**Kick-off: folding four-rotor drone frame kit**

A rental firm hires out camera drones to film crews. Its present frames come back bent, or with parts missing. It wants a bare folding quadcopter frame kit and fits its own motors, propellers, electronics and battery. We plan 3,000 kits a year.

**Flight**
- Wheelbase 598 mm, so existing controller settings carry over; propellers up to 15 in.
- Frame mass 700 g; take-off mass up to 3.2 kg.
- Each motor gives up to 16 N thrust and 0.5 N m torque.
- Battery and camera gear below the hub: 2 kg together.
- Level landings at 3 g, on any ground including wet grass.

**What it must accept**
- Motors with M3 holes on 16, 19 and 25 mm circles, feet up to 35 mm across.
- Battery section 44 x 60 mm; 160 mm free height for the camera beneath.
- Circuit boards on the usual 45 x 45 mm M3 pattern.
- A flight controller of 40 to 80 g, up to 60 x 40 mm. It should feel no more than a third of the frame's shaking at 75 Hz, the rotor speed in hover.
- Battery supply of 14.8 to 25.2 V, 60 A in all, shared among four speed controllers.

**Handling**
- Folded, without propellers or battery, it fits a case 700 x 350 x 150 mm inside.
- Crews fold it by hand: no tools, no loose parts, at most 40 N at a limb's end, 2,000 times.
- The workshop must be able to take off a broken arm or leg without opening the hub.
- Outdoor use, damp and dusty, -10 to 40 °C, often in full sun.

**Cost**
Works cost at most 90 dollars a kit, tooling spread over two years.

We are a general small-products works with machining, sheet metal, plastics, circuit-board production and assembly. Outside suppliers cover composites, castings, rubber, springs and fasteners.

**Design reasoning**

## What the loads ask

X runs along the skids, Y across them and Z up.

- **Flight:** 16 N up at each rotor, 64 N in all, about twice the weight at 3.2 kg.
- **Landing:** 3.2 kg x 9.81 x 3 / 2 = 47 N on each skid.
- **Handling:** the fold locks must hold these loads, yet let go by hand.

## Getting a 598 mm craft into a 150 mm deep case

| Choice | Taken | Alternative | Why it loses |
|---|---|---|---|
| Arms | swing flat, about vertical pins | fold down | an arm reaches 277.5 mm from pivot to motor plate end; the case is 150 mm deep |
| Legs | swing outward to level | fixed | the 160 mm camera space already exceeds the case depth |
| Lock | snap clip at both ends of travel | pull-out pin | a pin is stronger, but can be lost or forgotten |
| Plates | glass-epoxy | carbon sheet | about a sixth lighter, but dearer, and it conducts beside a live board |

The arms pivot at x ±31, y ±32 mm, between two 2 mm plates 22 mm apart. With 254.5 mm from pivot to rotor, at 45°, the diagonal is 598 mm. The closest neighbouring rotors are 422 mm apart, so 15 in (381 mm) propellers pass with 41 mm between tips. Parked, the arms stand at 80° from X.

The legs pivot 22 mm below the lower plate and splay 30° from plumb. At 261 mm from pivot to skid, they leave 184 mm under the battery plate's screw heads. Raised, they lie beside the battery bay and add no height. Folded, the frame measures about 615 x 286 x 117 mm.

## Arms that carry thrust but fold by hand

The flight clip sits 34.5 mm from the pivot. It takes 16 x 254.5 / 34.5 = 118 N, and the pivot takes 102 N the other way. Both loads run vertically into the plates, across the tube's way out of the clip, so thrust does not push an arm out. The upper jaw can give 0.25 mm before it meets its plate, though, which loosens the lips' catch.

A 16 x 14 mm carbon tube sees 16 N x 220 mm = 3.5 N m at the clip. With a section modulus of 166 mm³, that is 21 MPa.

The clip's mouth is 15.3 mm for a 16 mm tube, so each lip catches 0.35 mm. The jaws are relieved from the plates so that they can open. Glass-filled PBT keeps its stiffness in damp air better than nylon, which matters for so shallow a catch.

| Fold | Must hold | Clip lets go at (estimate, to be tested) |
|---|---|---|
| Arm, open | 0.5 N m motor torque | 3.7 N m; 3.1 with the widest mouth |
| Leg, down | 2.0 N m standing, 6.1 N m landing, both without ground grip | 7.2 N m; 5.9 with the widest mouth |

Every limb turns in the same moulded socket on a 5 mm brass sleeve. The sleeve is 21.9 mm long and the socket 22 mm high, so the pivot screw nips the ears and removes end play. No fold has a motor or a rolling bearing.

## Legs that land on a snap

Landing pushes a leg toward its clip's mouth: 47 N x 130.5 mm = 6.1 N m if the skid slides freely. Ground friction of 0.3 lowers this to 2.8 N m. The leg clip is therefore 16.5 mm wide against the tube clip's 9 mm. The strut has a 2 mm wall to stay round between the jaws.

Two glass-epoxy cheeks hold each leg. Tabs locate them in the lower plate, and two square posts tie them to it. At the foot, two half shells clamp strut to skid. A key and pegs in them engage the strut, so the joint does not rely on friction alone.

## Motors, battery and controller

Two equal plates sandwich the arm's end between moulded clamp halves. Slots take all three motor hole circles. The clamp screw heads leave a 39 mm circle for the motor's foot.

The battery bay is 70 mm high, 68 mm under the screw heads, and about 49 mm wide between the leg clips. At 3 g, 60 N in the middle of the battery plate's 135 mm span gives 2.0 N m. Over a section modulus of 40 mm³, that is 51 MPa. Two openings, one on each side of the middle, take 10 g out of the plate and widen toward the standoffs, where the bending falls. At their inner ends, 34 mm of the plate's width is left: 30 N x 57.5 mm = 1.7 N m over 23 mm³, or 76 MPa. Glass-epoxy bears over 300 MPa in bending.

The controller rides on a tray with four bought silicone dampers of 0.6 N/mm. With about 10 g of tray, a 40 g controller rides at √(2400 / 0.05) / 2π = 35 Hz. At 75 Hz it feels 1 / ((75/35)² - 1) = 0.28 of the shaking; an 80 g one feels 0.14.

## Pieces for 3,000 kits

Twelve clips a kit make 36,000 a year. That pays for moulds and, with the cost aim, rules out milled metal clips. Flat plates need no tool and can be routed on the circuit-board line.

| Pieces | Material | Process and what it asks |
|---|---|---|
| Top, lower, battery and motor plates; leg cheeks; tray and base | FR4 | routed; rounded inside corners |
| Tube clips, leg clips | PBT-GF30 | moulded round brass inserts; parting through the inserts, draft both ways |
| Root sockets | PA6-GF30 | moulded with a slide; pivot bore reamed |
| Clamp halves, tee halves | PA6-GF30 | moulded; draft, one shape for both sides |
| Pivot sleeves | brass C360 | sawn bar, turned and drilled |
| Standoffs | aluminium 6061-T6 | sawn hexagon bar, turned, drilled, tapped |
| Bracket posts | aluminium 6061-T6 | sawn square bar, faced, drilled, tapped |
| Power board | FR4 | etched, copper on both sides |
| Arms, struts, skids | carbon fibre tube | bought cut to length; arms and struts drilled, struts slotted |

Dampers, skid foam, nylon spacers, inserts, screws and nuts are also bought.

## Wiring before the hub closes

Motor leads run inside the arm tubes and leave through the sockets' forks, on either side of the pivot sleeve. The battery lead rises through a 24 mm hole to the power board, which feeds a speed controller at each edge. A board replaces a spliced loom and fits the 45 mm pattern. Signal leads rise through slots in the top plate.

## Building and mending

1. Fit tubes to sockets, then build the two leg brackets.
2. Build the deck: base, dampers, tray and top plate.
3. Put board, arms, clips, brackets and standoffs on the lower plate.
4. Solder the leads, then close the hub with the deck.
5. Fit the battery plate, motor mounts and skids.

To take off a limb, undo its pivot screw and lock nut and the four screws of its flight or leg clip, all from outside. The clip slides out first, since the 22 mm high socket cannot pass its jaws. An arm's motor leads must also be disconnected, through the hub's open side.

## Check against the brief

| Target | Verdict |
|---|---|
| 598 mm wheelbase, 15 in propellers | met; 41 mm between tips |
| 700 g frame | **missed** once the leg catches are on: estimated hub 369 + arms 4 x 48 + legs 2 x 69 = 699 g without them |
| 3.2 kg take-off mass, 16 N thrust | tube at 21 MPa; whole hub to be tested |
| 0.5 N m motor torque | estimated 3.1 N m at the weakest clip without thrust; to be tested at 16 N |
| 2 kg under the hub | battery plate at 76 MPa at 3 g; assembly to be tested |
| 3 g landing on any ground | **missed**: widest clip 5.9 N m against 6.1 N m without grip |
| Motor holes and feet | met; slots span 15 to 27 mm circles, 39 mm clear for 35 mm feet |
| Battery section | met; 49 x 68 mm for 44 x 60 mm |
| Camera height | met; 184 mm against 160 mm |
| 45 mm board pattern | met; M3 holes at 45 x 45 mm in both hub plates |
| Controller size | met; 71 x 46 mm tray under 60 x 40 mm |
| A third of the shaking at 75 Hz | 0.28 calculated; to be tested |
| 14.8 to 25.2 V, 60 A | copper not in the model yet, its width and thickness to be worked out; board heating to be tested |
| Case | met; 615 x 286 x 117 mm in 700 x 350 x 150 mm, which leaves 50 mm above the motor plates and 34 mm above the tray |
| No tools or loose parts to fold | met; limbs stay on their pivots and snap into fixed clips |
| 40 N by hand | tightest leg clip estimated at 33 N; to be tested |
| 2,000 folds | to be tested |
| Limb off without opening the hub | legs met, with one clip removed; arms to be tested, since their leads must be reached from the side |
| Damp, dust, full sun, -10 to 40 °C | to be tested, once sun-stable plastic grades and a coating for the power board are chosen |
| 3,000 kits a year | processes chosen for it; output to be tested |
| 90 dollars | not costed; glass-epoxy plates and moulded clips serve it, but pieces, assembly and tooling over 6,000 kits must be added up before release |

Weak spots, of which I accept only the last; the model that follows must change in its leg clips and mass before release, and still lacks the spring catches and larger hub plate openings named below:
- **Leg clips:** a 3 g landing without ground grip, or a harder one that drifts, can fold a leg. Near 55 °C in the sun, clips hold about a fifth less. The craft would then tip with its propellers turning, so each leg bracket needs a captive spring catch that shuts behind the strut by itself, opens by finger and bears the landing without the clip's help. Its strength has to be worked out and tested, and it adds some mass and cost.
- **Clip wear:** the tightest clips on the struts may take a small set. First mouldings need gauging and cycling; if their hold drops, the jaws must be reshaped.
- **Light controllers:** if hover falls to 62 Hz, a 40 g controller feels 0.47 of the shaking. Dampers of 0.45 N/mm would bring that to 0.31; the buyer has to say whether such light craft will fly.
- **Mass:** brass standoffs would suit threads that are often undone, but add about 32 g over aluminium. With them and a battery plate without openings, the frame would weigh 699 + 32 + 10 = 741 g. At 699 g it has only 1 g to spare, so larger openings in the hub plates must save the weight of the leg catches; the hub plates' strength then has to be worked out again and the frame weighed.
- **Motors:** feet wider than 39 mm would need washers; the brief's reach 35 mm, so the kit has none.

design.py (build123d, millimetres) builds the pieces and their assembly, and ends with product, the parts list, where each made piece names the folder of its shop programs. Its other words: bodies: what moves as one, the first standing still; joins: how the copies of a body hold; joints: a tree, each at 0 in the pose drawn; holds_by: the pair that keeps a setting, or hand, or load; lifted: off the floor for this move; stops: copies that meet at the end of a range; followers: pushed along until they touch; order: each copy with the way it comes from, and how far; show: about six seconds of the product at work; limbs: a latch, tab or flap that bends as part of its piece; carries: the load of its use; yearly: how many are made in a year; spec: the ratings, loads, sizes and flows of such a product; tools: tool points with their payload. Part 1 of 2:

FILE: design.py
"""Folding quadcopter frame kit, 598 mm wheelbase. X runs along the skids, Y across them."""

from math import atan2, cos, degrees, hypot, radians, sin, sqrt, tan

from build123d import *


# Stock and fasteners
# All plates are FR4 glass-epoxy under a black mask; routing leaves their edges pale.
PLATE_T, TRAY_T = 2, 1.6
TUBE_D, TUBE_WALL = 16, 1
STRUT_WALL = 2  # it stays round between the leg clip's jaws
SKID_D, SKID_L = 10, 280
M25, M3 = 2.5, 3
PITCH = {M25: 0.45, M3: 0.5}
M25_HOLE, M3_HOLE = 2.7, 3.2
NUT_AF = {M25: 5, M3: 5.5}
NUT_H = {M25: 2, M3: 2.4}
NUT_POCKET_AF = 5.15
INSERT_D, INSERT_L = 3.5, 5  # over the knurl; the clip is moulded round it
INSERT_WAIST_D, INSERT_WAIST_L = 3.1, 1.2  # the plastic in this groove holds it in
DRILL_POINT = 118
DRAFT = 1
SEAT_DRAFT = 0.6
CORE_R = 0.8
CORNER_R = 1.5  # inside corners that the router leaves

# Arms
ARM_PIVOT = (31, 32)
ARM_L = 254.5  # pivot to rotor axis
ARM_OPEN, ARM_PARKED = 45, 80  # from X
FLIGHT_CLIP_AT, PARKING_CLIP_AT = 34.5, 32  # from the pivot

# Legs
LEG_PIVOT_Y, LEG_PIVOT_DROP = 32, 22  # drop: under the lower plate
LEG_L = 261  # pivot to skid axis
LEG_SPLAY, LEG_RAISED = 30, 90  # from plumb
LEG_CLIP_AT = 35

# Tube clip; its height is the gap between the hub plates and between the cheeks.
# Each lip reaches over the tube and stays sprung on it, so it presses the tube home.
# The clips are glass-filled PBT, which keeps its stiffness and size in damp air, so a shallow catch holds.
# The leg clip is wider, since a landing tries to fold the leg.
GAP = 22
CLIP_T = 9
LEG_CLIP_T = 16.5  # its further width lies toward the pivot
CLIP_BACK, CLIP_TIP = 21.8, 9.2  # from the tube's axis
CLIP_SCREWS = (9.5, 18.5)  # behind the tube's axis
CLIP_MOUTH = 15.3  # at the parting; the draft widens it toward the faces
LIP_R, LIP_NIP = 1.5, 0.1  # nip: how far a lip stays sprung on the seated tube
LIP_FLANK, LIP_LEAD_IN = 30, 8  # degrees
JAW_SEAT_END, JAW_ROOT, JAW_CROWN, JAW_TIP = 7.5, 6, 10.9, 10.1  # the relief lets the jaws open between the plates
JAW_WAIST = 10.75  # over the tube's axis
JAW_BEND, JAW_HINGE = 1.5, (4.5, 8.8)  # behind the tube's axis: where a jaw is thin, and the point that its tip swings about
CLIP_NOTCH_W, CLIP_NOTCH_DEPTH = 7, 5.5
CLIP_R, CLIP_TIP_R, CLIP_BLEND = 1.5, 0.5, 4
CLIP_EDGE_R = 1  # round the outer face
CLIP_SKIN = 2.5
CLIP_CORES = [(-12, 0, 3.6, 7), (-14, 6.7, 2.4, 3.6), (-14, -6.7, 2.4, 3.6)]  # x, y, width, height
LEG_CLIP_CORES = [(-10.2, 7.2, 2.2, 3.4), (-18.2, 7.2, 2.6, 3.4)]  # on each side, short of the inserts

# Root socket and pivot sleeve
# The socket fills the gap, so thrust bears on the plates. The lock nut draws them down to the
# shorter sleeve and nips the socket's ears, which leaves no end play.
SLEEVE_D, SLEEVE_L = 5, GAP - 0.1
PIVOT_BORE = 5.03  # reamed through both ears, on a sleeve of h9
SOCKET_W, SOCKET_FLAT = 21, 10
SOCKET_BORE = TUBE_D + 0.1  # the cross screw closes it on the tube
SOCKET_NOSE_R, SOCKET_FLOOR, SOCKET_MOUTH, SOCKET_CORNER = 5, 6.5, 21, 1
SOCKET_FORK, SOCKET_FORK_END = 14, 5
SOCKET_THROAT = 13.2  # under the tube's bore, so that the motor leads lie on nylon and not on the cut carbon
SOCKET_SLIT, SOCKET_SLIT_FROM = 2, 8
CROSS_SCREW_AT = 15
NUT_POCKET_DEPTH = 1.2
LEAD_IN = 0.5
SLEEVE_CHAMFER = 0.3

# Hub plates
HUB_X, HUB_Y = 72.5, 71.5
HUB_SIDE_X = 47.5  # where the cut corners begin
EAR_Y, EAR_R = 38, 5
TOP_END_X, TOP_END_Y = 60, 30.5
LOWER_END_X, LOWER_END_Y = 71, 34
HUB_SLOT_AT, HUB_SLOT_W, HUB_SLOT_L, HUB_SLOT_FLAT = 30.75, 9.5, 41, 32
HUB_SLOT_R = 3
HUB_WINDOW, HUB_WINDOW_CUT = 38, 10  # under the tray
KEY_HOLE_Y = 49  # over the outer bracket screw
STRAP_SLOT_W = 6
STRAP_SLOTS = [(51.5, 70), (40, 46)]  # x, length
LOWER_WINDOW_D = 24  # for the battery lead
BOARD_PITCH = 45  # the 45 x 45 M3 pattern of flight boards

# Leg bracket
CHEEK_INNER_Y = 25.5
CHEEK_RIM = 4  # beyond the clip screws
CHEEK_LOBE = 9.5  # beside the strut's axis
CHEEK_R = 3
TAB_Y, TAB_L, TAB_PLAY = 48, 12, 0.4
POST_W = 7.938  # 5/16 in square bar
POST_Y = (HUB_SLOT_AT, KEY_HOLE_Y)  # a straight key reaches both screws through the top plate
POST_TAP_DEPTH, POST_DRILL_DEPTH = 5, 6.5

# Battery plate
STANDOFF_AT = (67.5, 28)
STANDOFF_AF, STANDOFF_L, STANDOFF_FACE_D = 5, 70, 4.8
TAP_DEPTH, TAP_DRILL_DEPTH = 7, 8.5
BATTERY_X, BATTERY_Y, BATTERY_R = 71.5, 32.5, 4
BATTERY_NOTCH, BATTERY_END_NOTCH, BATTERY_SIDE_NOTCH = 2.5, 14, 19  # depth, half lengths
BATTERY_SLOT_AT, BATTERY_SLOT_L = (55.5, 19.5), 10
BATTERY_WINDOW = [(10, -13), (49, -20), (49, 20), (10, 13)]  # wider toward the standoffs, where the bending falls

# Motor mount; the slots take M3 motor screws on 16, 19 and 25 mm spacings, with room over the tube
# for an ISO 4762 head and its washer. The motor goes on its plate before the mount is clamped.
MOTOR_PLATE_L, MOTOR_PLATE_W, MOTOR_PLATE_R = 46, 31, 4
MOTOR_BORE = 8
MOTOR_SLOT_FROM, MOTOR_SLOT_TO = 7.5, 13.5
CLAMP_PITCH = (38, 22)
CLAMP_T, CLAMP_W, CLAMP_WAIST, CLAMP_H = 6, 29, 27.6, 11
CLAMP_R = 1
CLAMP_CORE_Y, CLAMP_CORE_D, CLAMP_CORE_DEPTH = 6.6, 3, 3.3
CLOSING_GAP = 0.5  # between clamp halves and between tee halves

# Tee and foam
TEE_RUN_D, TEE_RUN_L = 12.6, 42
TEE_STEM_D, TEE_STEM_H, TEE_FLOOR = 18.6, 26, 6.5
TEE_LUG_AT, TEE_LUG_R, TEE_LUG_H = (12.5, 21.5), 3.8, 3.4
TEE_SCREW_Y, TEE_SCREW_SEAT = 8.8, 6.2
# The strut's slotted end straddles the middle screw's boss, and a peg in each half enters its wall:
# the skid can neither turn nor pull off.
TEE_KEY_W, TEE_PEG_Y, TEE_PEG_D, TEE_PEG_L = 7.9, 20, 3, 1.5
STRUT_SLOT_W, STRUT_PEG_HOLE = 8, 3.1
FOAM_D, FOAM_BORE, FOAM_L, FOAM_FROM = 20, 9, 120, 23
GROOVES, GROOVE_PITCH, GROOVE_DEPTH = 5, 20.5, 2.5
GROOVE_W, GROOVE_FLOOR, FOAM_EDGE_R = 4, 2, 1

# Controller tray
SPACER_H, SPACER_STUD, SPACER_THREAD = 6, 6, 4.8  # catalogue size
TRAY_L, TRAY_W = 71, 46
TRAY_EAR_AT, TRAY_EAR_R, TRAY_BLEND = (39.5, 25), 5, 6
TRAY_END_WINDOW = [(25.5, -11), (30.5, -14), (30.5, 14), (25.5, 11)]
TRAY_MID_WINDOW = [(-7.5, 11.5), (7.5, 11.5), (4.5, 20), (-4.5, 20)]
TRAY_SIDE_WINDOW = [(14, 10.5), (26, 20), (11.5, 20)]
TRAY_CORNER_R = 0.5  # the cutter rounds the windows' corners
BASE_EAR_AT, BASE_EAR_R = (44, 28.5), 6
BASE_WAIST_X, BASE_BOSS_R = 35, 3.5
BASE_SIDE_WINDOW = [(0, 2.5), (11, 18), (-11, 18)]
BASE_END_WINDOW = [(5, 0), (17, -16), (28, -16), (28, 16), (17, 16)]
# Thin-walled ball dampers of 30 Shore A, 0.6 N/mm each: an 80 g controller rides at 26 Hz and a 40 g one at 35 Hz.
# Under rotors that hover at 75 Hz they feel 0.14 and 0.28 of the frame's shaking; at 62 Hz, 0.21 and 0.47.
DAMPER_H, DAMPER_NECK_D, DAMPER_BORE, DAMPER_HOLE = 7, 6.4, 2, 6
DAMPER_LIP_D, DAMPER_LIP_T, DAMPER_LIP_R = 9.4, 1.4, 0.8
DAMPER_FOOT_D, DAMPER_FOOT_H = 7.6, 0.6
DAMPER_BULB = [(0, 0, DAMPER_FOOT_D), (0.2, 0.15, 10), (0.5, 0.5, 10.8), (0.8, 0.85, 10), (1, 1, DAMPER_FOOT_D)]  # part of the height, part of the lean, diameter
DAMPER_WALL = 0.8  # level across the leaning wall, which is 0.5 thick

# Power board
BOARD_W, BOARD_T = 53, 1.6

# Heights and lengths that follow
SKID_Z = FOAM_D / 2
LEG_PIVOT_Z = SKID_Z + LEG_L * cos(radians(LEG_SPLAY))
LOWER_Z = LEG_PIVOT_Z + LEG_PIVOT_DROP  # undersides of the plates
TOP_Z = LOWER_Z + PLATE_T + GAP
ARM_Z = TOP_Z - GAP / 2
BATTERY_Z = LOWER_Z - STANDOFF_L - PLATE_T
BOARD_Z = LOWER_Z + PLATE_T + SPACER_H
BASE_Z = TOP_Z + PLATE_T + SPACER_H
TRAY_Z = BASE_Z + TRAY_T + DAMPER_H
ARM_TUBE_L = ARM_L + (CLAMP_PITCH[0] + CLAMP_T) / 2 - SOCKET_FLOOR
STRUT_L = LEG_L - TEE_FLOOR - SOCKET_FLOOR
LIP_AT = sqrt((TUBE_D / 2 + LIP_R - LIP_NIP) ** 2 - (CLIP_MOUTH / 2 + LIP_R) ** 2)  # ahead of the tube's axis
JAW_OPENS = degrees(atan2((TUBE_D - CLIP_MOUTH) / 2, JAW_HINGE[0] + LIP_AT))
DAMPER_LEAN = hypot(BASE_EAR_AT[0] - TRAY_EAR_AT[0], BASE_EAR_AT[1] - TRAY_EAR_AT[1])

QUADRANTS = [(1, 1), (-1, 1), (-1, -1), (1, -1)]
ON_BASE = (Align.CENTER, Align.CENTER, Align.MIN)
HANGING = (Align.CENTER, Align.CENTER, Align.MAX)


def four(x, y):
    """A point and its mirror images in X and Y."""
    return [(sx * x, sy * y) for sx, sy in QUADRANTS]


def along(origin, angle, ahead, left=0):
    """The point so far ahead of and to the left of origin, looking along angle."""
    c, s = cos(radians(angle)), sin(radians(angle))
    return origin[0] + ahead * c - left * s, origin[1] + ahead * s + left * c


def rounded(corners):
    """A face through corners (x, y, radius), given anticlockwise."""
    with BuildSketch() as face:
        Polygon(*[c[:2] for c in corners], align=None)
        for x, y, radius in corners:
            if radius:
                fillet(face.vertices().sort_by_distance((x, y, 0))[0], radius)
    return face.sketch


def window(points, radius):
    """A routed opening with one radius in all corners."""
    return rounded([(x, y, radius) for x, y in points])


def all_round(quarter):
    """The corners of an outline that is symmetric in X and Y, from those of its first quarter."""
    half = quarter + [(-x, y, r) for x, y, r in reversed(quarter)]
    return half + [(-x, -y, r) for x, y, r in half]


def tapped_hole(size, depth, drilled):
    """The room of a blind tapped hole that goes down from z = 0."""
    core = (size - PITCH[size]) / 2
    point = core / tan(radians(DRILL_POINT / 2))
    with BuildPart() as hole:
        with BuildSketch(Plane.XZ):
            Polygon((0, 0), (0, -drilled - point), (core, -drilled), (core, -depth), (size / 2, -depth), (size / 2, 0), align=None)
        revolve(axis=Axis.Z)
    return hole.part


def cored_pocket(width, length, depth):
    """The room of a moulded pocket that rises from z = 0, with its draft."""
    with BuildPart() as pocket:
        with BuildSketch():
            RectangleRounded(width, length, CORE_R)
        extrude(amount=depth)
        draft(pocket.faces().sort_by(Axis.Z)[1:-1], Plane.XY, DRAFT)
    return pocket.part


def both_ends(length):
    """The two end faces of a bar that stands on z = 0, looking outward."""
    return Pos(0, 0, length), Rot(180, 0, 0)


HUB_CLIP_HOLES = [
    hole
    for back in CLIP_SCREWS
    for spot in (along(ARM_PIVOT, ARM_OPEN, FLIGHT_CLIP_AT, -back), along(ARM_PIVOT, ARM_PARKED, PARKING_CLIP_AT, back))
    for hole in four(*spot)
]
BOARD_HOLES = four(BOARD_PITCH / 2, BOARD_PITCH / 2)
HUB_CORNER = [(HUB_X, HUB_SIDE_X + HUB_Y - HUB_X, EAR_R), (HUB_SIDE_X, HUB_Y, EAR_R)]


def make_top_plate():
    half_w, half_l, flat = HUB_SLOT_W / 2, HUB_SLOT_L / 2, HUB_SLOT_FLAT / 2
    slot = window([(0, -half_l), (half_w, -flat), (half_w, flat), (0, half_l), (-half_w, flat), (-half_w, -flat)], HUB_SLOT_R)
    side, cut = HUB_WINDOW / 2, HUB_WINDOW / 2 - HUB_WINDOW_CUT
    middle = rounded(all_round([(side, cut, HUB_SLOT_R), (cut, side, HUB_SLOT_R)]))
    outline = rounded(all_round([(TOP_END_X, TOP_END_Y, CORNER_R), (HUB_X, EAR_Y, EAR_R), *HUB_CORNER]))
    with BuildPart() as plate:
        with BuildSketch():
            add(outline)
            add(middle, mode=Mode.SUBTRACT)
            with PolarLocations(HUB_SLOT_AT, 4):
                add(slot, mode=Mode.SUBTRACT)
        extrude(amount=PLATE_T)
        with Locations(*HUB_CLIP_HOLES):
            Hole(M25_HOLE / 2)
        with Locations(*four(*ARM_PIVOT), *BOARD_HOLES, (0, KEY_HOLE_Y), (0, -KEY_HOLE_Y)):
            Hole(M3_HOLE / 2)
    return plate.part


def make_lower_plate():
    step = HUB_X - LOWER_END_X
    outline = rounded(all_round([(LOWER_END_X, LOWER_END_Y, CORNER_R), (HUB_X, LOWER_END_Y + step, CORNER_R), *HUB_CORNER]))
    tab_slot = PLATE_T + TAB_PLAY
    with BuildPart() as plate:
        with BuildSketch():
            add(outline)
            Circle(LOWER_WINDOW_D / 2, mode=Mode.SUBTRACT)
            for x, length in STRAP_SLOTS:
                with Locations((x, 0), (-x, 0)):
                    SlotOverall(length, STRAP_SLOT_W, rotation=90, mode=Mode.SUBTRACT)
            with Locations(*four((GAP + PLATE_T) / 2, TAB_Y)):
                SlotCenterToCenter(TAB_L, tab_slot, rotation=90, mode=Mode.SUBTRACT)
        extrude(amount=PLATE_T)
        with Locations(*HUB_CLIP_HOLES):
            Hole(M25_HOLE / 2)
        with Locations(*four(*ARM_PIVOT), *BOARD_HOLES, *four(*STANDOFF_AT), *[(0, side * y) for y in POST_Y for side in (1, -1)]):
            Hole(M3_HOLE / 2)
    return plate.part


def make_battery_plate():
    x, y, deep = BATTERY_X, BATTERY_Y, BATTERY_NOTCH
    outline = rounded(all_round([
        (x - deep, BATTERY_END_NOTCH, CORNER_R), (x, BATTERY_END_NOTCH + deep, CORNER_R), (x, y, BATTERY_R),
        (BATTERY_SIDE_NOTCH + deep, y, CORNER_R), (BATTERY_SIDE_NOTCH, y - deep, CORNER_R)]))
    opening = window(BATTERY_WINDOW, BATTERY_R)
    with BuildPart() as plate:
        with BuildSketch():
            add(outline)
            with Locations(*four(*BATTERY_SLOT_AT)):
                SlotOverall(BATTERY_SLOT_L, M3_HOLE, rotation=90, mode=Mode.SUBTRACT)
            with PolarLocations(0, 2):
                add(opening, mode=Mode.SUBTRACT)
        extrude(amount=PLATE_T)
        with Locations(*four(*STANDOFF_AT)):
            Hole(M3_HOLE / 2)
    return plate.part


CLAMP_HOLES = four(CLAMP_PITCH[0] / 2, CLAMP_PITCH[1] / 2)


def make_motor_plate():
    with BuildPart() as plate:
        with BuildSketch():
            RectangleRounded(MOTOR_PLATE_L, MOTOR_PLATE_W, MOTOR_PLATE_R)
            Circle(MOTOR_BORE / 2, mode=Mode.SUBTRACT)
            with PolarLocations((MOTOR_SLOT_FROM + MOTOR_SLOT_TO) / 2, 4, start_angle=45):
                SlotCenterToCenter(MOTOR_SLOT_TO - MOTOR_SLOT_FROM, M3_HOLE, mode=Mode.SUBTRACT)
        extrude(amount=PLATE_T)
        with Locations(*CLAMP_HOLES):
            Hole(M25_HOLE / 2)
    return plate.part


# In the cheek, the leg's pivot is the origin, x points outward and y up.
LEG_DOWN, LEG_UP = LEG_SPLAY - 90, LEG_RAISED - 90
CHEEK_CLIP_HOLES = [along((0, 0), angle, LEG_CLIP_AT, side * back) for angle, side in ((LEG_DOWN, -1), (LEG_UP, 1)) for back in CLIP_SCREWS]
CHEEK_POST_HOLES = [(y - LEG_PIVOT_Y, LEG_PIVOT_DROP - POST_W / 2) for y in POST_Y]


def make_leg_cheek():
    inner, reach = CHEEK_INNER_Y - LEG_PIVOT_Y, LEG_CLIP_AT + CHEEK_RIM
    heel = along((0, 0), LEG_DOWN, reach, -CLIP_SCREWS[1] - CHEEK_RIM)
    knee = (inner, heel[1] + (heel[0] - inner) * tan(radians(-LEG_DOWN)))
    notch = along((0, 0), LEG_UP, CHEEK_LOBE / tan(radians(LEG_UP - LEG_DOWN) / 2), -CHEEK_LOBE)
    outline = rounded([
        (inner, LEG_PIVOT_DROP, CORNER_R), (*knee, CHEEK_R), (*heel, CHEEK_R), (*along((0, 0), LEG_DOWN, reach, CHEEK_LOBE), CHEEK_R),
        (*notch, CHEEK_R), (reach, -CHEEK_LOBE, CHEEK_R), (reach, LEG_PIVOT_DROP, 0)])
    tab_x = TAB_Y - LEG_PIVOT_Y
    with BuildPart() as cheek:
        with BuildSketch():
            add(outline)
            with Locations((tab_x, LEG_PIVOT_DROP)):
                Rectangle(TAB_L, 2 * PLATE_T)
                with GridLocations(TAB_L + 2 * CORNER_R, 1, 2, 1):
                    Circle(CORNER_R, mode=Mode.SUBTRACT)  # cutter relief beside the tab
        extrude(amount=PLATE_T)
        with Locations(*CHEEK_CLIP_HOLES, *CHEEK_POST_HOLES):
            Hole(M25_HOLE / 2)
        Hole(M3_HOLE / 2)
    return cheek.part


def make_tray():
    end, middle, side = (window(points, TRAY_CORNER_R) for points in (TRAY_END_WINDOW, TRAY_MID_WINDOW, TRAY_SIDE_WINDOW))
    other_side = window([(-x, y) for x, y in reversed(TRAY_SIDE_WINDOW)], TRAY_CORNER_R)
    with BuildPart() as tray:
        with BuildSketch() as outline:
            Rectangle(TRAY_L, TRAY_W)
            for sx, sy in QUADRANTS:
                with Locations((sx * (TRAY_EAR_AT[0] - TRAY_EAR_R), sy * (TRAY_EAR_AT[1] - TRAY_EAR_R))):
                    SlotCenterToCenter(2 * sqrt(2) * TRAY_EAR_R, 2 * TRAY_EAR_R, rotation=45 * sx * sy)
            roots = [v for v in outline.vertices() if abs(abs(v.X) - TRAY_L / 2) < 1e-4 or abs(abs(v.Y) - TRAY_W / 2) < 1e-4]
            fillet(roots, TRAY_BLEND)
            with PolarLocations(0, 2):
                for opening in (end, middle, side, other_side):
                    add(opening, mode=Mode.SUBTRACT)
        extrude(amount=TRAY_T)
        with Locations(*four(*TRAY_EAR_AT)):
            Hole(DAMPER_HOLE / 2)
    return tray.part


def make_tray_base():
    ear_x, ear_y = BASE_EAR_AT
    out = ear_x - BASE_WAIST_X
    waist_r = (out**2 + ear_y**2 - BASE_EAR_R**2) / (2 * (out + BASE_EAR_R))  # tangent to both ears
    ear_start = along(BASE_EAR_AT, degrees(atan2(-ear_y, waist_r - out)), BASE_EAR_R)
    ear_end = along(BASE_EAR_AT, 135, BASE_EAR_R)
    root = (ear_end[0] - ear_end[1] + TRAY_W / 2, TRAY_W / 2)
    openings = [window(points, CORNER_R) for points in (BASE_SIDE_WINDOW, BASE_END_WINDOW)]
    with BuildPart() as base:
        with BuildSketch() as outline:
            with BuildLine():
                RadiusArc((ear_start[0], -ear_start[1]), ear_start, waist_r)
                for sy in (1, -1):
                    ThreePointArc(*[(x, sy * y) for x, y in (ear_start, along(BASE_EAR_AT, 45, BASE_EAR_R), ear_end)])
                    Polyline(*[(x, sy * y) for x, y in (ear_end, root, (0, TRAY_W / 2))])
                mirror(about=Plane.YZ)
            make_face()
            with Locations(*BOARD_HOLES):
                Circle(BASE_BOSS_R)
            fillet([v for v in outline.vertices() if abs(abs(v.Y) - TRAY_W / 2) < 1e-4 and abs(v.X) > 1], CORNER_R)
            with PolarLocations(0, 2):
                for opening in openings:
                    add(opening, mode=Mode.SUBTRACT)
        extrude(amount=TRAY_T)
        with Locations(*four(*BASE_EAR_AT)):
            Hole(DAMPER_HOLE / 2)
        with Locations(*BOARD_HOLES):
            Hole(M3_HOLE / 2)
    return base.part


# The clip's bore lies along Z and its mouth opens toward +X; these are the faces that take the inserts.
CLIP_SEATS = [Pos(-back, side * GAP / 2, 0) * Rot(-90 * side, 0, 0) for side in (1, -1) for back in CLIP_SCREWS]


def insert_body():
    """The outside of an insert, down from z = 0."""
    with BuildPart() as body:
        Cylinder(INSERT_D / 2, INSERT_L, align=HANGING)
        with BuildSketch(Plane.XY.offset(-INSERT_L / 2)):
            Circle(INSERT_D)
            Circle(INSERT_WAIST_D / 2, mode=Mode.SUBTRACT)
        extrude(amount=INSERT_WAIST_L / 2, both=True, mode=Mode.SUBTRACT)
    return body.part


def clip_opening():
    """The seat, the mouth between the two lips, and the room round their tips."""
    half_angle, lean = (LIP_FLANK + LIP_LEAD_IN) / 2, (LIP_FLANK - LIP_LEAD_IN) / 2
    point = along((LIP_AT, CLIP_MOUTH / 2 + LIP_R), -90 - lean, LIP_R / cos(radians(half_angle)))
    flare, tip = point[1] + (CLIP_TIP - point[0]) * tan(radians(LIP_LEAD_IN)), (CLIP_TIP, JAW_TIP - CLIP_TIP_R)
    lip = rounded([
        (*point, LIP_R), (CLIP_TIP, flare, CLIP_TIP_R), (*tip, CLIP_TIP_R), (*along(tip, 135, GAP), 0), (*along(point, 180 - LIP_FLANK, CLIP_TIP), 0)])
    with BuildSketch() as opening:
        Circle(TUBE_D / 2)
        with Locations((LIP_AT, 0)):
            Rectangle(CLIP_TIP, GAP, align=(Align.MIN, Align.CENTER))
        add([lip, lip.rotate(Axis.X, 180)], mode=Mode.SUBTRACT)
    return opening.sketch


def clip_side(reach):
    """What lies between the parting at z = 0 and one face of a clip, with its draft."""
    side = [
        (CLIP_TIP + CLIP_TIP_R, JAW_TIP, 0), (0, JAW_WAIST, CLIP_BLEND), (-JAW_ROOT, JAW_CROWN, CLIP_R),
        (-JAW_SEAT_END, GAP / 2, CLIP_R), (-CLIP_BACK, GAP / 2, CLIP_R)]
    profile, opening = rounded(side + [(x, -y, r) for x, y, r in reversed(side)]), clip_opening()
    lean = SEAT_DRAFT if reach > 0 else -SEAT_DRAFT
    with BuildPart() as seat:
        extrude(opening, amount=reach, dir=(0, 0, 1))
        draft(seat.faces().sort_by(Axis.Z)[1:-1], Plane.XY, -lean)
    with BuildPart() as blank:
        with BuildSketch() as section:
            add(profile)
            with Locations((-CLIP_BACK, 0)):
                SlotOverall(2 * CLIP_NOTCH_DEPTH, CLIP_NOTCH_W, mode=Mode.SUBTRACT)
            fillet(section.vertices().group_by(Axis.X)[0].sort_by_distance((0, 0, 0))[:2], CLIP_R)
        extrude(amount=reach)
        draft(blank.faces().sort_by(Axis.Z)[1:-1], Plane.XY, lean)
        if reach > 0:
            fillet(blank.edges().group_by(Axis.Z)[-1].sort_by(Axis.X)[:-1], CLIP_EDGE_R)
        add(seat.part, mode=Mode.SUBTRACT)
    return blank.part


def tube_clip(width, shallow_cores=()):
    """The screws lie in z = 0; the cored face is the lower one."""
    inner = CLIP_T / 2 - width
    sides, insert = [clip_side(CLIP_T / 2), clip_side(inner)], insert_body()
    pockets = [Pos(x, y, inner) * cored_pocket(w, h, width - CLIP_SKIN) for x, y, w, h in CLIP_CORES]
    pockets += [Pos(x, sy * y, inner) * cored_pocket(w, h, width - CLIP_T) for x, y, w, h in shallow_cores for sy in (1, -1)]
    with BuildPart() as clip:
        add(sides)
        add(pockets, mode=Mode.SUBTRACT)
        with Locations(*CLIP_SEATS):
            add(insert, mode=Mode.SUBTRACT)
    return clip.part


def make_tube_clip():
    return tube_clip(CLIP_T)


def make_leg_clip():
    return tube_clip(LEG_CLIP_T, LEG_CLIP_CORES)


SLIT_MOUTH = SOCKET_SLIT / 2 + (SOCKET_MOUTH - SOCKET_SLIT_FROM) * tan(radians(SEAT_DRAFT))
SLIT_OUTLINE = [(SOCKET_SLIT_FROM, -SOCKET_SLIT / 2), (SOCKET_MOUTH, -SLIT_MOUTH), (SOCKET_MOUTH, SLIT_MOUTH), (SOCKET_SLIT_FROM, SOCKET_SLIT / 2)]


def socket_moulding():
    """Pivot along Z at the origin, tube along +X, cross screw along Y."""
    w, h, flat, bore = SOCKET_W / 2, GAP / 2, SOCKET_FLAT / 2, SOCKET_BORE / 2
    fall = flat * tan(radians(SEAT_DRAFT))
    section = [(w, flat), (flat, h - fall), (0, h), (-flat, h - fall), (-w, flat)]
    flank = degrees(atan2(w, SOCKET_FLOOR)) + degrees(atan2(sqrt(SOCKET_FLOOR**2 + w**2 - SOCKET_NOSE_R**2), SOCKET_NOSE_R))
    nose_x, nose_y = along((0, 0), flank, SOCKET_NOSE_R)
    side = [(nose_x, nose_y), (SOCKET_FLOOR, w), (SOCKET_MOUTH - SOCKET_CORNER, w), (SOCKET_MOUTH, w - SOCKET_CORNER)]
    with BuildPart() as socket:
        with BuildSketch(Plane.YZ.offset(-SOCKET_NOSE_R)):
            Polygon(*section, *[(-y, -z) for y, z in section], align=None)
        extrude(amount=SOCKET_NOSE_R + SOCKET_MOUTH)
        with BuildSketch():
            with BuildLine():
                ThreePointArc((nose_x, nose_y), (-SOCKET_NOSE_R, 0), (nose_x, -nose_y))
                Polyline(*[(x, -y) for x, y in side], *reversed(side))
            make_face()
        extrude(amount=GAP, both=True, mode=Mode.INTERSECT)
        with BuildSketch(Plane.XZ):  # the fork lets the motor leads out of the tube
            with Locations((SOCKET_FORK_END, 0)):
                Rectangle(SOCKET_MOUTH, SOCKET_FORK, align=(Align.MAX, Align.CENTER))
        extrude(amount=SOCKET_W, both=True, taper=-DRAFT, mode=Mode.SUBTRACT)
        with BuildSketch():
            Polygon(
                (SOCKET_FORK_END, 0), (SOCKET_MOUTH, 0), (SOCKET_MOUTH, bore + LEAD_IN), (SOCKET_MOUTH - LEAD_IN, bore),
                (SOCKET_FLOOR, bore), (SOCKET_FLOOR, SOCKET_THROAT / 2), (SOCKET_FORK_END, SOCKET_THROAT / 2), align=None)
        revolve(axis=Axis.X, mode=Mode.SUBTRACT)
        with BuildSketch():
            Polygon(*SLIT_OUTLINE, align=None)
        extrude(amount=GAP, both=True, mode=Mode.SUBTRACT)
        with Locations(Pos(CROSS_SCREW_AT, 0, 0) * Rot(90, 0, 0)):
            Hole(M25_HOLE / 2)
        with BuildSketch(Plane.XZ.offset(w - NUT_POCKET_DEPTH)):
            with Locations((CROSS_SCREW_AT, 0)):
                RegularPolygon(NUT_POCKET_AF / 2, 6, major_radius=False)
        extrude(amount=NUT_POCKET_DEPTH, mode=Mode.SUBTRACT)
    return socket.part


def make_root_socket():
    moulding = socket_moulding()
    with BuildPart() as socket:
        add(moulding)
        Hole(PIVOT_BORE / 2)
    return socket.part


def clamp_holes():
    """The two screw holes of a clamp half, with their draft."""
    height = CLAMP_H - CLOSING_GAP / 2
    with BuildPart() as holes:
        with GridLocations(1, CLAMP_PITCH[1], 1, 2):
            Cone(M25_HOLE / 2 + height * tan(radians(SEAT_DRAFT)), M25_HOLE / 2, height, align=ON_BASE)
    return holes.part


def make_clamp_half():
    """It stands on its motor plate at z = 0; the tube lies along X."""
    height, holes = CLAMP_H - CLOSING_GAP / 2, clamp_holes()
    with BuildPart() as half:
        with BuildSketch():
            RectangleRounded(CLAMP_T, CLAMP_W, CLAMP_R)
        with BuildSketch(Plane.XY.offset(height)):
            RectangleRounded(CLAMP_T - 2 * height * tan(radians(SEAT_DRAFT)), CLAMP_WAIST, CLAMP_R)
        loft(ruled=True)
        with Locations((0, 0, CLAMP_H)):
            Cylinder(TUBE_D / 2, 2 * CLAMP_T, rotation=(0, 90, 0), mode=Mode.SUBTRACT)
        add(holes, mode=Mode.SUBTRACT)
        with GridLocations(1, 2 * CLAMP_CORE_Y, 1, 2):
            Cone(CLAMP_CORE_D / 2, CLAMP_CORE_D / 2 - CLAMP_CORE_DEPTH * tan(radians(DRAFT)), CLAMP_CORE_DEPTH, align=ON_BASE, mode=Mode.SUBTRACT)
    return half.part


TEE_SCREWS = [(TEE_LUG_AT[0], TEE_LUG_AT[1], TEE_LUG_H - NUT_POCKET_DEPTH), (-TEE_LUG_AT[0], TEE_LUG_AT[1], TEE_LUG_H - NUT_POCKET_DEPTH), (0, TEE_SCREW_Y, TEE_SCREW_SEAT)]


def tee_room():
    """The two tube seats of a tee half, open at their ends, less the key and the peg that stand in the strut's."""
    lean = TUBE_D * tan(radians(DRAFT))
    with BuildPart() as room:
        with BuildSketch(Plane.XZ):
            Circle(TUBE_D / 2)
        extrude(amount=-TEE_RUN_L)
        with BuildSketch(Plane.YZ):
            Polygon((0, -TUBE_D / 2), (TEE_FLOOR - lean, -TUBE_D / 2), (TEE_FLOOR, TUBE_D / 2), (TEE_FLOOR, TUBE_D), (0, TUBE_D), align=None)
        extrude(amount=TUBE_D, both=True, mode=Mode.SUBTRACT)
        with BuildSketch(Plane.XY.offset(TUBE_D / 2)):
            with Locations((0, TEE_SCREW_Y / 2)):
                SlotCenterToCenter(TEE_SCREW_Y, TEE_KEY_W, rotation=90)
        extrude(amount=-TUBE_D, taper=SEAT_DRAFT, mode=Mode.SUBTRACT)
        with Locations((0, TEE_PEG_Y, TUBE_D / 2 - TEE_PEG_L)):
            Cone(TEE_PEG_D / 2 - LEAD_IN, TEE_PEG_D / 2, LEAD_IN, align=ON_BASE, mode=Mode.SUBTRACT)
            with Locations((0, 0, LEAD_IN)):
                Cylinder(TEE_PEG_D / 2, TEE_PEG_L, align=ON_BASE, mode=Mode.SUBTRACT)
        Cylinder(SKID_D / 2, 2 * TEE_RUN_L, rotation=(0, 90, 0))
    return room.part


def make_tee_half():
    """Skid along X, strut along +Y; both halves are alike, so each pocket takes a head or a nut."""
    split, room = Plane.XY.offset(CLOSING_GAP / 2), tee_room()
    with BuildPart() as half:
        Cylinder(TEE_RUN_D / 2, TEE_RUN_L, rotation=(0, 90, 0))
        with BuildSketch(Plane.XZ):
            Circle(TEE_STEM_D / 2)
        extrude(amount=-TEE_STEM_H)
        with BuildSketch(Plane.YZ):  # the stem's foot slopes into the run
            Polygon((0, TEE_RUN_D / 2), (TEE_SCREW_Y, TEE_STEM_D / 2), (TEE_SCREW_Y, TEE_STEM_D), (0, TEE_STEM_D), align=None)
        extrude(amount=TEE_STEM_D, both=True, mode=Mode.SUBTRACT)
        with BuildSketch(split):
            with Locations((0, TEE_STEM_H)):
                Rectangle(TEE_RUN_L, 2 * TEE_STEM_H, align=(Align.CENTER, Align.MAX))
        extrude(amount=TEE_STEM_D, taper=DRAFT, mode=Mode.INTERSECT)
        with BuildSketch(split):
            with Locations((0, TEE_LUG_AT[1])):
                SlotCenterToCenter(2 * TEE_LUG_AT[0], 2 * TEE_LUG_R)
        extrude(amount=TEE_LUG_H - CLOSING_GAP / 2, taper=DRAFT)
        add(room, mode=Mode.SUBTRACT)
        for x, y, seat in TEE_SCREWS:
            with BuildSketch(Plane.XY.offset(seat)):
                with Locations((x, y)):
                    RegularPolygon(NUT_POCKET_AF / 2, 6, major_radius=False, rotation=0 if x == 0 else 30)
            extrude(amount=TEE_STEM_D, taper=-DRAFT, mode=Mode.SUBTRACT)
            with Locations((x, y)):
                Hole(M25_HOLE / 2)
    return half.part


def make_standoff():
    hole = tapped_hole(M3, TAP_DEPTH, TAP_DRILL_DEPTH)
    flat = STANDOFF_FACE_D / 2
    with BuildPart() as standoff:
        with BuildSketch():
            RegularPolygon(STANDOFF_AF / 2, 6, major_radius=False)
        extrude(amount=STANDOFF_L)
        with BuildSketch(Plane.XZ):
            Polygon((0, 0), (flat, 0), (flat + 1, 1), (flat + 1, STANDOFF_L - 1), (flat, STANDOFF_L), (0, STANDOFF_L), align=None)
        revolve(axis=Axis.Z, mode=Mode.INTERSECT)
        with Locations(*both_ends(STANDOFF_L)):
            add(hole, mode=Mode.SUBTRACT)
    return standoff.part


def make_pivot_sleeve():
    with BuildPart() as sleeve:
        Cylinder(SLEEVE_D / 2, SLEEVE_L, align=ON_BASE)
        chamfer(sleeve.edges().filter_by(GeomType.CIRCLE), SLEEVE_CHAMFER)
        Hole(M3_HOLE / 2)
    return sleeve.part


def make_bracket_post():
    """It stands between the cheeks; the cross hole takes the screw through the lower plate."""
    hole = tapped_hole(M25, POST_TAP_DEPTH, POST_DRILL_DEPTH)
    with BuildPart() as post:
        Box(POST_W, POST_W, GAP, align=ON_BASE)
        with Locations(*both_ends(GAP)):
            add(hole, mode=Mode.SUBTRACT)
        with Locations(Pos(0, 0, GAP / 2) * Rot(90, 0, 0)):
            Hole(M3 / 2)
    return post.part


def make_power_board():
    with BuildPart() as board:
        with BuildSketch():
            RectangleRounded(BOARD_W, BOARD_W, (BOARD_W - BOARD_PITCH) / 2)
        extrude(amount=BOARD_T)
        with Locations(*BOARD_HOLES):
            Hole(M3_HOLE / 2)
    return board.part


# Bought parts
def carbon_tube(d, length, cross_hole=None, wall=TUBE_WALL):
    with BuildPart() as tube:
        with BuildSketch(Plane.YZ):
            Circle(d / 2)
            Circle(d / 2 - wall, mode=Mode.SUBTRACT)
        extrude(amount=length)
        if cross_hole:
            with Locations(Pos(cross_hole, 0, 0) * Rot(90, 0, 0)):
                Hole(M25_HOLE / 2)
    return tube.part


def make_arm_tube():
    return carbon_tube(TUBE_D, ARM_TUBE_L, CROSS_SCREW_AT - SOCKET_FLOOR)


def make_strut():
    tube, skid = carbon_tube(TUBE_D, STRUT_L, CROSS_SCREW_AT - SOCKET_FLOOR, STRUT_WALL), STRUT_L + TEE_FLOOR
    with BuildPart() as strut:
        add(tube)
        with BuildSketch(Plane.XZ):
            with Locations((skid, 0)):
                SlotCenterToCenter(2 * TEE_SCREW_Y, STRUT_SLOT_W)
            with Locations((skid - TEE_PEG_Y, 0)):
                Circle(STRUT_PEG_HOLE / 2)
        extrude(amount=TUBE_D, both=True, mode=Mode.SUBTRACT)
    return strut.part


def make_skid_tube():
    return carbon_tube(SKID_D, SKID_L)


def damper_bulb(wall):
    """The bulb between a damper's two feet, or with wall its hollow."""
    height = DAMPER_H - 2 * (DAMPER_FOOT_H + wall)
    with BuildPart() as bulb:
        for high, lean, d in DAMPER_BULB:
            with BuildSketch(Plane.XY.offset(DAMPER_FOOT_H + wall + high * height)):
                with Locations((lean * DAMPER_LEAN, 0)):
                    Circle(d / 2 - wall)
        loft()
    return bulb.part


def make_damper():
    """It stands on the tray base at z = 0. It is sold straight, and its two plates lean it toward +X."""
    bulb, hollow, ends = damper_bulb(0), damper_bulb(DAMPER_WALL), [Pos(DAMPER_LEAN, 0, DAMPER_H), Rot(180, 0, 0)]
    with BuildPart() as button:
        Cylinder(DAMPER_FOOT_D / 2, DAMPER_FOOT_H, align=HANGING)
        Cylinder(DAMPER_NECK_D / 2, TRAY_T, align=ON_BASE)
        with Locations((0, 0, TRAY_T)):
            Cylinder(DAMPER_LIP_D / 2, DAMPER_LIP_T, align=ON_BASE)
        fillet(button.edges().sort_by(Axis.Z)[-1], DAMPER_LIP_R)
    with BuildPart() as damper:
        add(bulb)
        with Locations(*ends):
            add(button.part)
            Cylinder(DAMPER_BORE / 2, 2 * (TRAY_T + DAMPER_LIP_T), mode=Mode.SUBTRACT)
        add(hollow, mode=Mode.SUBTRACT)
    return damper.part


def make_foam_sleeve():
    with BuildPart() as sleeve:
        with BuildSketch(Plane.XZ) as wall:
            with Locations((FOAM_BORE / 2, 0)):
                Rectangle((FOAM_D - FOAM_BORE) / 2, FOAM_L, align=Align.MIN)
            with Locations((FOAM_D / 2, FOAM_L / 2)), GridLocations(1, GROOVE_PITCH, 1, GROOVES):
                Polygon((0, GROOVE_W / 2), (-GROOVE_DEPTH, GROOVE_FLOOR / 2), (-GROOVE_DEPTH, -GROOVE_FLOOR / 2), (0, -GROOVE_W / 2), align=None, mode=Mode.SUBTRACT)
            fillet(wall.vertices().group_by(Axis.X)[-1], FOAM_EDGE_R)
        revolve(axis=Axis.Z)
    return sleeve.part


HEADS = {  # diameter, height, edge radius, key
    ("ISO7380", M25): (4.7, 1.4, 1.15, 1.5), ("ISO7380", M3): (5.7, 1.65, 1.4, 2),
    ("ISO4762", M25): (4.5, 2.5, 0.25, 2), ("ISO7045", M25): (5, 2.1, 1.15, None)}


def make_screw(standard, size, length):
    head_d, head_h, edge, key = HEADS[standard, size]
    with BuildPart() as screw:
        Cylinder(head_d / 2, head_h, align=ON_BASE)
        fillet(screw.edges().sort_by(Axis.Z)[-1], edge)
        Cylinder(size / 2, length, align=HANGING)
        chamfer(screw.edges().sort_by(Axis.Z)[0], 0.3)
        with BuildSketch(Plane.XY.offset(head_h)):
            if key:
                RegularPolygon(key / 2, 6, major_radius=False)
            else:
                Rectangle(size, 0.6)
                Rectangle(0.6, size)
        extrude(amount=-0.6 * head_h, mode=Mode.SUBTRACT)
    return screw.part


def make_nut(size, collar=0):
    with BuildPart() as nut:
        with BuildSketch():
            RegularPolygon(NUT_AF[size] / 2, 6, major_radius=False)
        extrude(amount=NUT_H[size])
        if collar:
            Cylinder(NUT_AF[size] / 2 - 0.2, NUT_H[size] + collar, align=ON_BASE)
        Hole(size / 2)
    return nut.part


def make_insert():
    body = insert_body()
    with BuildPart() as insert:
        add(body)
        Hole(M25 / 2)
    return insert.part


def make_spacer():
    with BuildPart() as spacer:
        with BuildSketch():
            RegularPolygon(NUT_AF[M3] / 2, 6, major_radius=False)
        extrude(amount=SPACER_H)
        Cylinder(M3 / 2, SPACER_H + SPACER_STUD, align=ON_BASE)
        Cylinder(M3 / 2, SPACER_THREAD, align=ON_BASE, mode=Mode.SUBTRACT)
    return spacer.part


# Places. An arm's or leg's frame has its origin on the pivot, X along the tube and Z along the pivot.
FLIP = Rot(180, 0, 0)


def arm_frame(sx, sy, angle):
    return Pos(sx * ARM_PIVOT[0], sy * ARM_PIVOT[1], ARM_Z) * Rot(0, 0, degrees(atan2(sy * sin(radians(angle)), sx * cos(radians(angle)))))


def clip_place(frame, distance, mouth):
    """A clip round the tube of that frame, its mouth toward mouth * Y and its cored face toward the pivot."""
    return frame * Plane((distance, 0, 0), x_dir=(0, mouth, 0), z_dir=(1, 0, 0)).location


def outside(frame):
    """The two screw seats on the outer faces of the plates on either side of that frame."""
    return [frame * turn * Pos(0, 0, GAP / 2 + PLATE_T) for turn in (Rot(), FLIP)]


def way(place, direction=(0, 0, 1)):
    """A direction of that place, in the product's frame."""
    return [round(v, 6) for v in (place * Pos(direction)).position - place.position]

ARMS = [arm_frame(sx, sy, ARM_OPEN) for sx, sy in QUADRANTS]
BRACKETS = [Plane((0, side * LEG_PIVOT_Y, LEG_PIVOT_Z), x_dir=(0, side, 0), z_dir=(side, 0, 0)).location for side in (1, -1)]
LEGS = [bracket * Rot(0, 0, LEG_DOWN) for bracket in BRACKETS]
ROOTS = ARMS + LEGS
CLIPS = [
    *[clip_place(arm, FLIGHT_CLIP_AT, sx * sy) for arm, (sx, sy) in zip(ARMS, QUADRANTS)],
    *[clip_place(leg, LEG_CLIP_AT, 1) for leg in LEGS],
    *[clip_place(arm_frame(sx, sy, ARM_PARKED), PARKING_CLIP_AT, -sx * sy) for sx, sy in QUADRANTS],
    *[clip_place(bracket * Rot(0, 0, LEG_UP), LEG_CLIP_AT, -1) for bracket in BRACKETS]]
INSERTS = [clip * seat for clip in CLIPS for seat in CLIP_SEATS]
CLIP_SCREW_SEATS = [insert * Pos(0, 0, PLATE_T) for insert in INSERTS]
PIVOT_SCREWS, PIVOT_NUTS = zip(*[outside(root) for root in ROOTS])
CROSS_SCREWS = [root * Pos(CROSS_SCREW_AT, SOCKET_W / 2, 0) * Rot(-90, 0, 0) for root in ROOTS]
CROSS_NUTS = [root * Pos(CROSS_SCREW_AT, NUT_POCKET_DEPTH - SOCKET_W / 2, 0) * Rot(90, 0, 0) for root in ROOTS]
CHEEKS = [bracket * Pos(0, 0, z) for bracket in BRACKETS for z in (GAP / 2, -GAP / 2 - PLATE_T)]
POSTS = [bracket * Pos(x, y) for bracket in BRACKETS for x, y in CHEEK_POST_HOLES]
POST_SCREW_SEATS = [seat for post in POSTS for seat in outside(post)]
MOUNT_FACES = [arm * Pos(ARM_L, 0, 0) * turn for arm in ARMS for turn in (Rot(), FLIP)]
MOUNT_SCREWS = [face * Pos(x, y, CLAMP_H + PLATE_T) for face in MOUNT_FACES[::2] for x, y in CLAMP_HOLES]
MOUNT_NUTS = [screw * Pos(0, 0, -2 * (CLAMP_H + PLATE_T)) * FLIP for screw in MOUNT_SCREWS]
TEES = [leg * Plane((LEG_L, 0, 0), x_dir=(0, 0, -1), z_dir=(0, 1, 0)).location for leg in LEGS]
TEE_SEATS = [[tee * Pos(x, y, seat) for tee in TEES for x, y, seat in screws] for screws in (TEE_SCREWS[:2], TEE_SCREWS[2:])]
TEE_NUTS = [tee * Pos(x, y, -seat) * FLIP * Rot(0, 0, 30 if x else 0) for tee in TEES for x, y, seat in TEE_SCREWS]
SLEEVES = [tee * Rot(0, turn, 0) * Pos(0, 0, FOAM_FROM) for tee in TEES for turn in (90, -90)]
DAMPERS = [Pos(x, y, BASE_Z + TRAY_T) * Rot(0, 0, degrees(atan2(v - y, u - x))) for (x, y), (u, v) in zip(four(*BASE_EAR_AT), four(*TRAY_EAR_AT))]

if __name__ == "__main__":
    clip, leg_clip, socket, sleeve = make_tube_clip(), make_leg_clip(), make_root_socket(), make_pivot_sleeve()
    cheek, post, pivot_screw, pivot_nut = make_leg_cheek(), make_bracket_post(), make_screw("ISO7380", M3, 35), make_nut(M3, 1.6)
    motor_plate, clamp_half, tee_half, foam = make_motor_plate(), make_clamp_half(), make_tee_half(), make_foam_sleeve()
    arm_tube, strut, skid, standoff, damper = make_arm_tube(), make_strut(), make_skid_tube(), make_standoff(), make_damper()
    insert, spacer, lock_nut, nut = make_insert(), make_spacer(), make_nut(M25, 0.75), make_nut(M3)
    short_screw, m3_screw, m3_short = make_screw("ISO7380", M25, 6), make_screw("ISO7380", M3, 8), make_screw("ISO7380", M3, 6)
    cross_screw, mount_screw = make_screw("ISO7380", M25, 25), make_screw("ISO4762", M25, 30)
    lug_screw, tee_screw = make_screw("ISO7045", M25, 8), make_screw("ISO7045", M25, 16)
    assembly = Compound(children=[
        Pos(0, 0, LOWER_Z) * make_lower_plate(),  # Lower plate-1
        Pos(0, 0, TOP_Z) * make_top_plate(),  # Top plate-1
        *[place * clip for place in CLIPS[:4] + CLIPS[6:]],  # Tube clip
        *[place * leg_clip for place in CLIPS[4:6]],  # Leg clip
        *[place * insert for place in INSERTS],  # Clip insert
        *[place * short_screw for place in CLIP_SCREW_SEATS],  # Clip screw
        *[root * Pos(0, 0, -SLEEVE_L / 2) * sleeve for root in ROOTS],  # Pivot sleeve
        *[place * pivot_screw for place in PIVOT_SCREWS],  # Pivot screw
        *[place * pivot_nut for place in PIVOT_NUTS],  # Pivot nut
        *[root * socket for root in ROOTS],  # Root socket
        *[place * cross_screw for place in CROSS_SCREWS],  # Cross screw
        *[place * lock_nut for place in CROSS_NUTS],  # Cross nut
        *[arm * Pos(SOCKET_FLOOR, 0, 0) * arm_tube for arm in ARMS],  # Arm tube
        *[face * Pos(0, 0, CLAMP_H) * motor_plate for face in MOUNT_FACES],  # Motor plate
        *[face * Pos(side * CLAMP_PITCH[0] / 2, 0, CLAMP_H) * FLIP * clamp_half for face in MOUNT_FACES for side in (1, -1)],  # Clamp half
        *[place * mount_screw for place in MOUNT_SCREWS],  # Mount screw
        *[place * lock_nut for place in MOUNT_NUTS],  # Mount nut
        *[place * cheek for place in CHEEKS],  # Leg cheek
        *[place * Pos(0, 0, -GAP / 2) * post for place in POSTS],  # Bracket post
        *[place * short_screw for place in POST_SCREW_SEATS],  # Post screw
        *[Pos(0, side * y, LOWER_Z + PLATE_T) * m3_screw for side in (1, -1) for y in POST_Y],  # Bracket screw
        *[leg * Pos(SOCKET_FLOOR, 0, 0) * strut for leg in LEGS],  # Strut
        *[tee * Rot(0, turn, 0) * tee_half for tee in TEES for turn in (0, 180)],  # Tee half
        *[place * lug_screw for place in TEE_SEATS[0]],  # Lug screw
        *[place * tee_screw for place in TEE_SEATS[1]],  # Tee screw
        *[place * lock_nut for place in TEE_NUTS],  # Tee nut
        *[tee * Pos(-SKID_L / 2, 0, 0) * skid for tee in TEES],  # Skid tube
        *[place * foam for place in SLEEVES],  # Foam sleeve
        *[Pos(x, y, BATTERY_Z + PLATE_T) * standoff for x, y in four(*STANDOFF_AT)],  # Standoff
        *[Pos(x, y, z) * turn * m3_screw for z, turn in ((LOWER_Z + PLATE_T, Rot()), (BATTERY_Z, FLIP)) for x, y in four(*STANDOFF_AT)],  # Standoff screw
        Pos(0, 0, BATTERY_Z) * make_battery_plate(),  # Battery plate-1
        *[Pos(x, y, z + PLATE_T) * spacer for z in (LOWER_Z, TOP_Z) for x, y in BOARD_HOLES],  # Spacer
        *[Pos(x, y, z) * FLIP * m3_short for z in (LOWER_Z, TOP_Z) for x, y in BOARD_HOLES],  # Spacer screw
        *[Pos(x, y, z) * nut for z in (BOARD_Z + BOARD_T, BASE_Z + TRAY_T) for x, y in BOARD_HOLES],  # Spacer nut
        Pos(0, 0, BOARD_Z) * make_power_board(),  # Power board-1
        Pos(0, 0, BASE_Z) * make_tray_base(),  # Tray base-1
        *[place * damper for place in DAMPERS],  # Damper
        Pos(0, 0, TRAY_Z) * make_tray(),  # Tray-1
    ])


def copies(name, *numbers):
    return [f"{name}-{n}" for n in numbers]


def run(name, group, size):
    """The copies of the group-th set of that size, counted from 0."""
    return copies(name, *range(group * size + 1, (group + 1) * size + 1))


def put(names, direction=(0, 0, 1), travel=30):
    return {"put": [names] if isinstance(names, str) else names, "from": list(direction), "travel": travel}


UP, DOWN = (0, 0, 1), (0, 0, -1)
TUBES = run("Arm tube", 0, 4) + run("Strut", 0, 2)
CLIP_NAMES = run("Tube clip", 0, 4) + run("Leg clip", 0, 2) + copies("Tube clip", *range(5, 11))
LIMBS = ["front left arm", "rear left arm", "rear right arm", "front right arm", "left leg", "right leg"]
FOLDS = [f"{limb} fold" for limb in LIMBS]
TRAVELS = [ARM_PARKED - ARM_OPEN] * 4 + [LEG_RAISED - LEG_SPLAY] * 2
FOLD_AXES = [[0, 0, sx * sy] for sx, sy in QUADRANTS] + [way(leg) for leg in LEGS]


def limb_copies(k):
    root = [f"Root socket-{k + 1}", f"Cross screw-{k + 1}", f"Cross nut-{k + 1}", TUBES[k]]
    if k < 4:
        return root + run("Motor plate", k, 2) + run("Clamp half", k, 4) + run("Mount screw", k, 4) + run("Mount nut", k, 4)
    k -= 4
    return root + run("Tee half", k, 2) + run("Lug screw", k, 2) + run("Tee screw", k, 1) + run("Tee nut", k, 3) + run("Skid tube", k, 1) + run("Foam sleeve", k, 2)


def clip_group(k):
    inserts = run("Clip insert", k, 4)
    return {"group": f"clip {k + 1}", "steps": [{"put": [CLIP_NAMES[k]]}, put(inserts[:2], way(INSERTS[4 * k]), 10), put(inserts[2:], way(INSERTS[4 * k + 2]), 10)]}


def clip_screws(clips, direction):
    """The screws of those clips whose heads look that way."""
    return [f"Clip screw-{n + 1}" for n, seat in enumerate(CLIP_SCREW_SEATS) if n // 4 in clips and Vector(way(seat)).dot(Vector(direction)) > 0.5]


def root_group(k):
    return {"group": f"root {k + 1}", "steps": [
        {"put": [f"Root socket-{k + 1}"]}, put(TUBES[k], way(ROOTS[k], (1, 0, 0))),
        put(f"Cross nut-{k + 1}", way(CROSS_NUTS[k]), 10), put(f"Cross screw-{k + 1}", way(CROSS_SCREWS[k])),
        put(f"Pivot sleeve-{k + 1}", way(ROOTS[k]))]}


def bracket_group(k):
    root, clips = 4 + k, (4 + k, 10 + k)
    front, back = way(BRACKETS[k]), way(BRACKETS[k], DOWN)
    post_screws = run("Post screw", k, 4)
    return {"group": f"bracket {k + 1}", "steps": [
        {"put": [f"Leg cheek-{2 * k + 2}"]}, put(run("Bracket post", k, 2), front),
        put(post_screws[1::2], back, 10), put(f"@root {root + 1}", front),
        put(f"@clip {clips[0] + 1}", way(LEGS[k], (1, 0, 0)), STRUT_L), put(f"@clip {clips[1] + 1}", front),
        put(clip_screws(clips, back), back, 10), put(f"Leg cheek-{2 * k + 1}", front),
        put(post_screws[::2] + clip_screws(clips, front), front, 10),
        put(f"Pivot screw-{root + 1}", front, 40), put(f"Pivot nut-{root + 1}", back, 15)]}


def mount_steps(k):
    halves = run("Clamp half", k, 4)
    return [put(halves[2:], DOWN), put(f"Motor plate-{2 * k + 2}", DOWN), put(halves[:2]), put(f"Motor plate-{2 * k + 1}"),
            put(run("Mount screw", k, 4), UP, 40), put(run("Mount nut", k, 4), DOWN, 10)]


def skid_steps(k):
    outer, inner = way(TEES[k]), way(TEES[k], DOWN)
    return [put(f"Tee half-{2 * k + 2}", inner), put(f"Skid tube-{k + 1}", outer), put(f"Tee half-{2 * k + 1}", outer),
            put(run("Tee nut", k, 3), inner, 10), put(run("Lug screw", k, 2) + run("Tee screw", k, 1), outer),
            *[put(f"Foam sleeve-{n + 1}", way(SLEEVES[n]), FOAM_L + 10) for n in (2 * k, 2 * k + 1)]]


JAWS = [(f"clip {k + 1} jaw {letter}", k, side) for k in range(len(CLIPS)) for letter, side in (("a", 1), ("b", -1))]
HUB_CLIPS = (0, 1, 2, 3, 6, 7, 8, 9)
LAMINATE = {"material": "FR4", "finish": "#17181c plastic"}
RED, BLACK = "#c9412e plastic", "#1d1e21 plastic"
CARBON = {"material": "carbon fibre", "finish": "#2b2c2f plastic"}

product = {
    "name": "Folding quadcopter frame kit, 598 mm",
    "yearly": 3000,
    "pieces": {
        "Top plate": {"folder": "top_plate", **LAMINATE},
        "Lower plate": {"folder": "lower_plate", **LAMINATE},
        "Battery plate": {"folder": "battery_plate", **LAMINATE},
        "Motor plate": {"folder": "motor_plate", **LAMINATE},
        "Leg cheek": {"folder": "leg_cheek", **LAMINATE},
        "Tray": {"folder": "tray", **LAMINATE},
        "Tray base": {"folder": "tray_base", **LAMINATE},
        "Tube clip": {"folder": "tube_clip", "material": "PBT-GF30", "finish": RED},
        "Leg clip": {"folder": "leg_clip", "material": "PBT-GF30", "finish": RED},
        "Root socket": {"folder": "root_socket", "material": "PA6-GF30", "finish": RED},
        "Clamp half": {"folder": "clamp_half", "material": "PA6-GF30", "finish": BLACK},
        "Tee half": {"folder": "tee_half", "material": "PA6-GF30", "finish": BLACK},
        "Standoff": {"folder": "standoff", "material": "aluminium 6061-T6", "finish": "aluminium"},
        "Pivot sleeve": {"folder": "pivot_sleeve", "material": "brass C360", "finish": "brass"},
        "Bracket post": {"folder": "bracket_post", "material": "aluminium 6061-T6", "finish": "aluminium"},
        "Power board": {"folder": "power_board", "material": "FR4", "finish": "#161d3a plastic"},
        # The tubes come from the tube roller, cut to length and drilled.
        "Arm tube": {"bought": "carbon fibre tube 16 x 14 x 270, cross-drilled", **CARBON, "grams": 20},
        "Strut": {"bought": "carbon fibre tube 16 x 12 x 248, cross-drilled and slotted", **CARBON, "grams": 33},
        "Skid tube": {"bought": "carbon fibre tube 10 x 8 x 280", **CARBON, "grams": 12},
        "Damper": {"bought": "flight controller ball damper for 6 mm holes, 30 Shore A, 0.6 N/mm", "material": "silicone", "finish": "#7fd0ea rubber", "grams": 0.6},
        "Foam sleeve": {"bought": "grooved skid foam 20 x 120 for 10 mm tube", "material": "foam", "finish": "#303032 rubber", "inside": "#c82438 rubber", "grams": 4},
        "Spacer": {"bought": "nylon hex spacer M3 x 6 + 6, male-female", "material": "PA6", "finish": "white plastic", "grams": 0.2, "threads": [
            {"male": False, "d": M3, "pitch": PITCH[M3], "from": [0, 0, 0], "to": [0, 0, SPACER_THREAD]},
            {"male": True, "d": M3, "pitch": PITCH[M3], "from": [0, 0, SPACER_H], "to": [0, 0, SPACER_H + SPACER_STUD]}]},
        "Clip insert": {"bought": "knurled brass mould-in insert M2.5 x 5 x 3.5", "material": "brass C360", "finish": "brass", "grams": 0.2, "threads": [
            {"male": False, "d": M25, "pitch": PITCH[M25], "from": [0, 0, 0], "to": [0, 0, -INSERT_L]}]},
        "Spacer nut": {"bought": "ISO4032 M3"},
        # Screws that go into brass or aluminium take thread locker; the others have lock nuts or grip in nylon.
        **{name: {"bought": size, "finish": "blackened steel"} for name, size in {
            "Clip screw": "ISO7380 M2.5x6", "Post screw": "ISO7380 M2.5x6", "Cross screw": "ISO7380 M2.5x25",
            "Pivot screw": "ISO7380 M3x35", "Standoff screw": "ISO7380 M3x8", "Bracket screw": "ISO7380 M3x8", "Spacer screw": "ISO7380 M3x6",
            "Mount screw": "ISO4762 M2.5x30", "Lug screw": "ISO7045 M2.5x8", "Tee screw": "ISO7045 M2.5x16",
            "Pivot nut": "ISO10511 M3", "Cross nut": "ISO10511 M2.5", "Mount nut": "ISO10511 M2.5", "Tee nut": "ISO10511 M2.5"}.items()},
    },
    "bodies": {"hub": ["Lower plate-1"], **{limb: limb_copies(k) for k, limb in enumerate(LIMBS)}},
    "joins": [
        *[[f"Clip insert-{n + 1}", CLIP_NAMES[n // 4], "overmould"] for n in range(len(INSERTS))],
        *[[foam, f"Skid tube-{k + 1}", "press"] for k in range(2) for foam in run("Foam sleeve", k, 2)],
        *[[damper, plate, "snap"] for damper in run("Damper", 0, 4) for plate in ("Tray base-1", "Tray-1")],
    ],
    "joints": [
        {"name": FOLDS[k], "type": "hinge", "on": "hub", "moves": limb, "at": list(ROOTS[k].position), "axis": FOLD_AXES[k], "range": [0, TRAVELS[k]],
         "holds_by": [CLIP_NAMES[k], TUBES[k]], **({"lifted": True} if k >= 4 else {})}
        for k, limb in enumerate(LIMBS)],
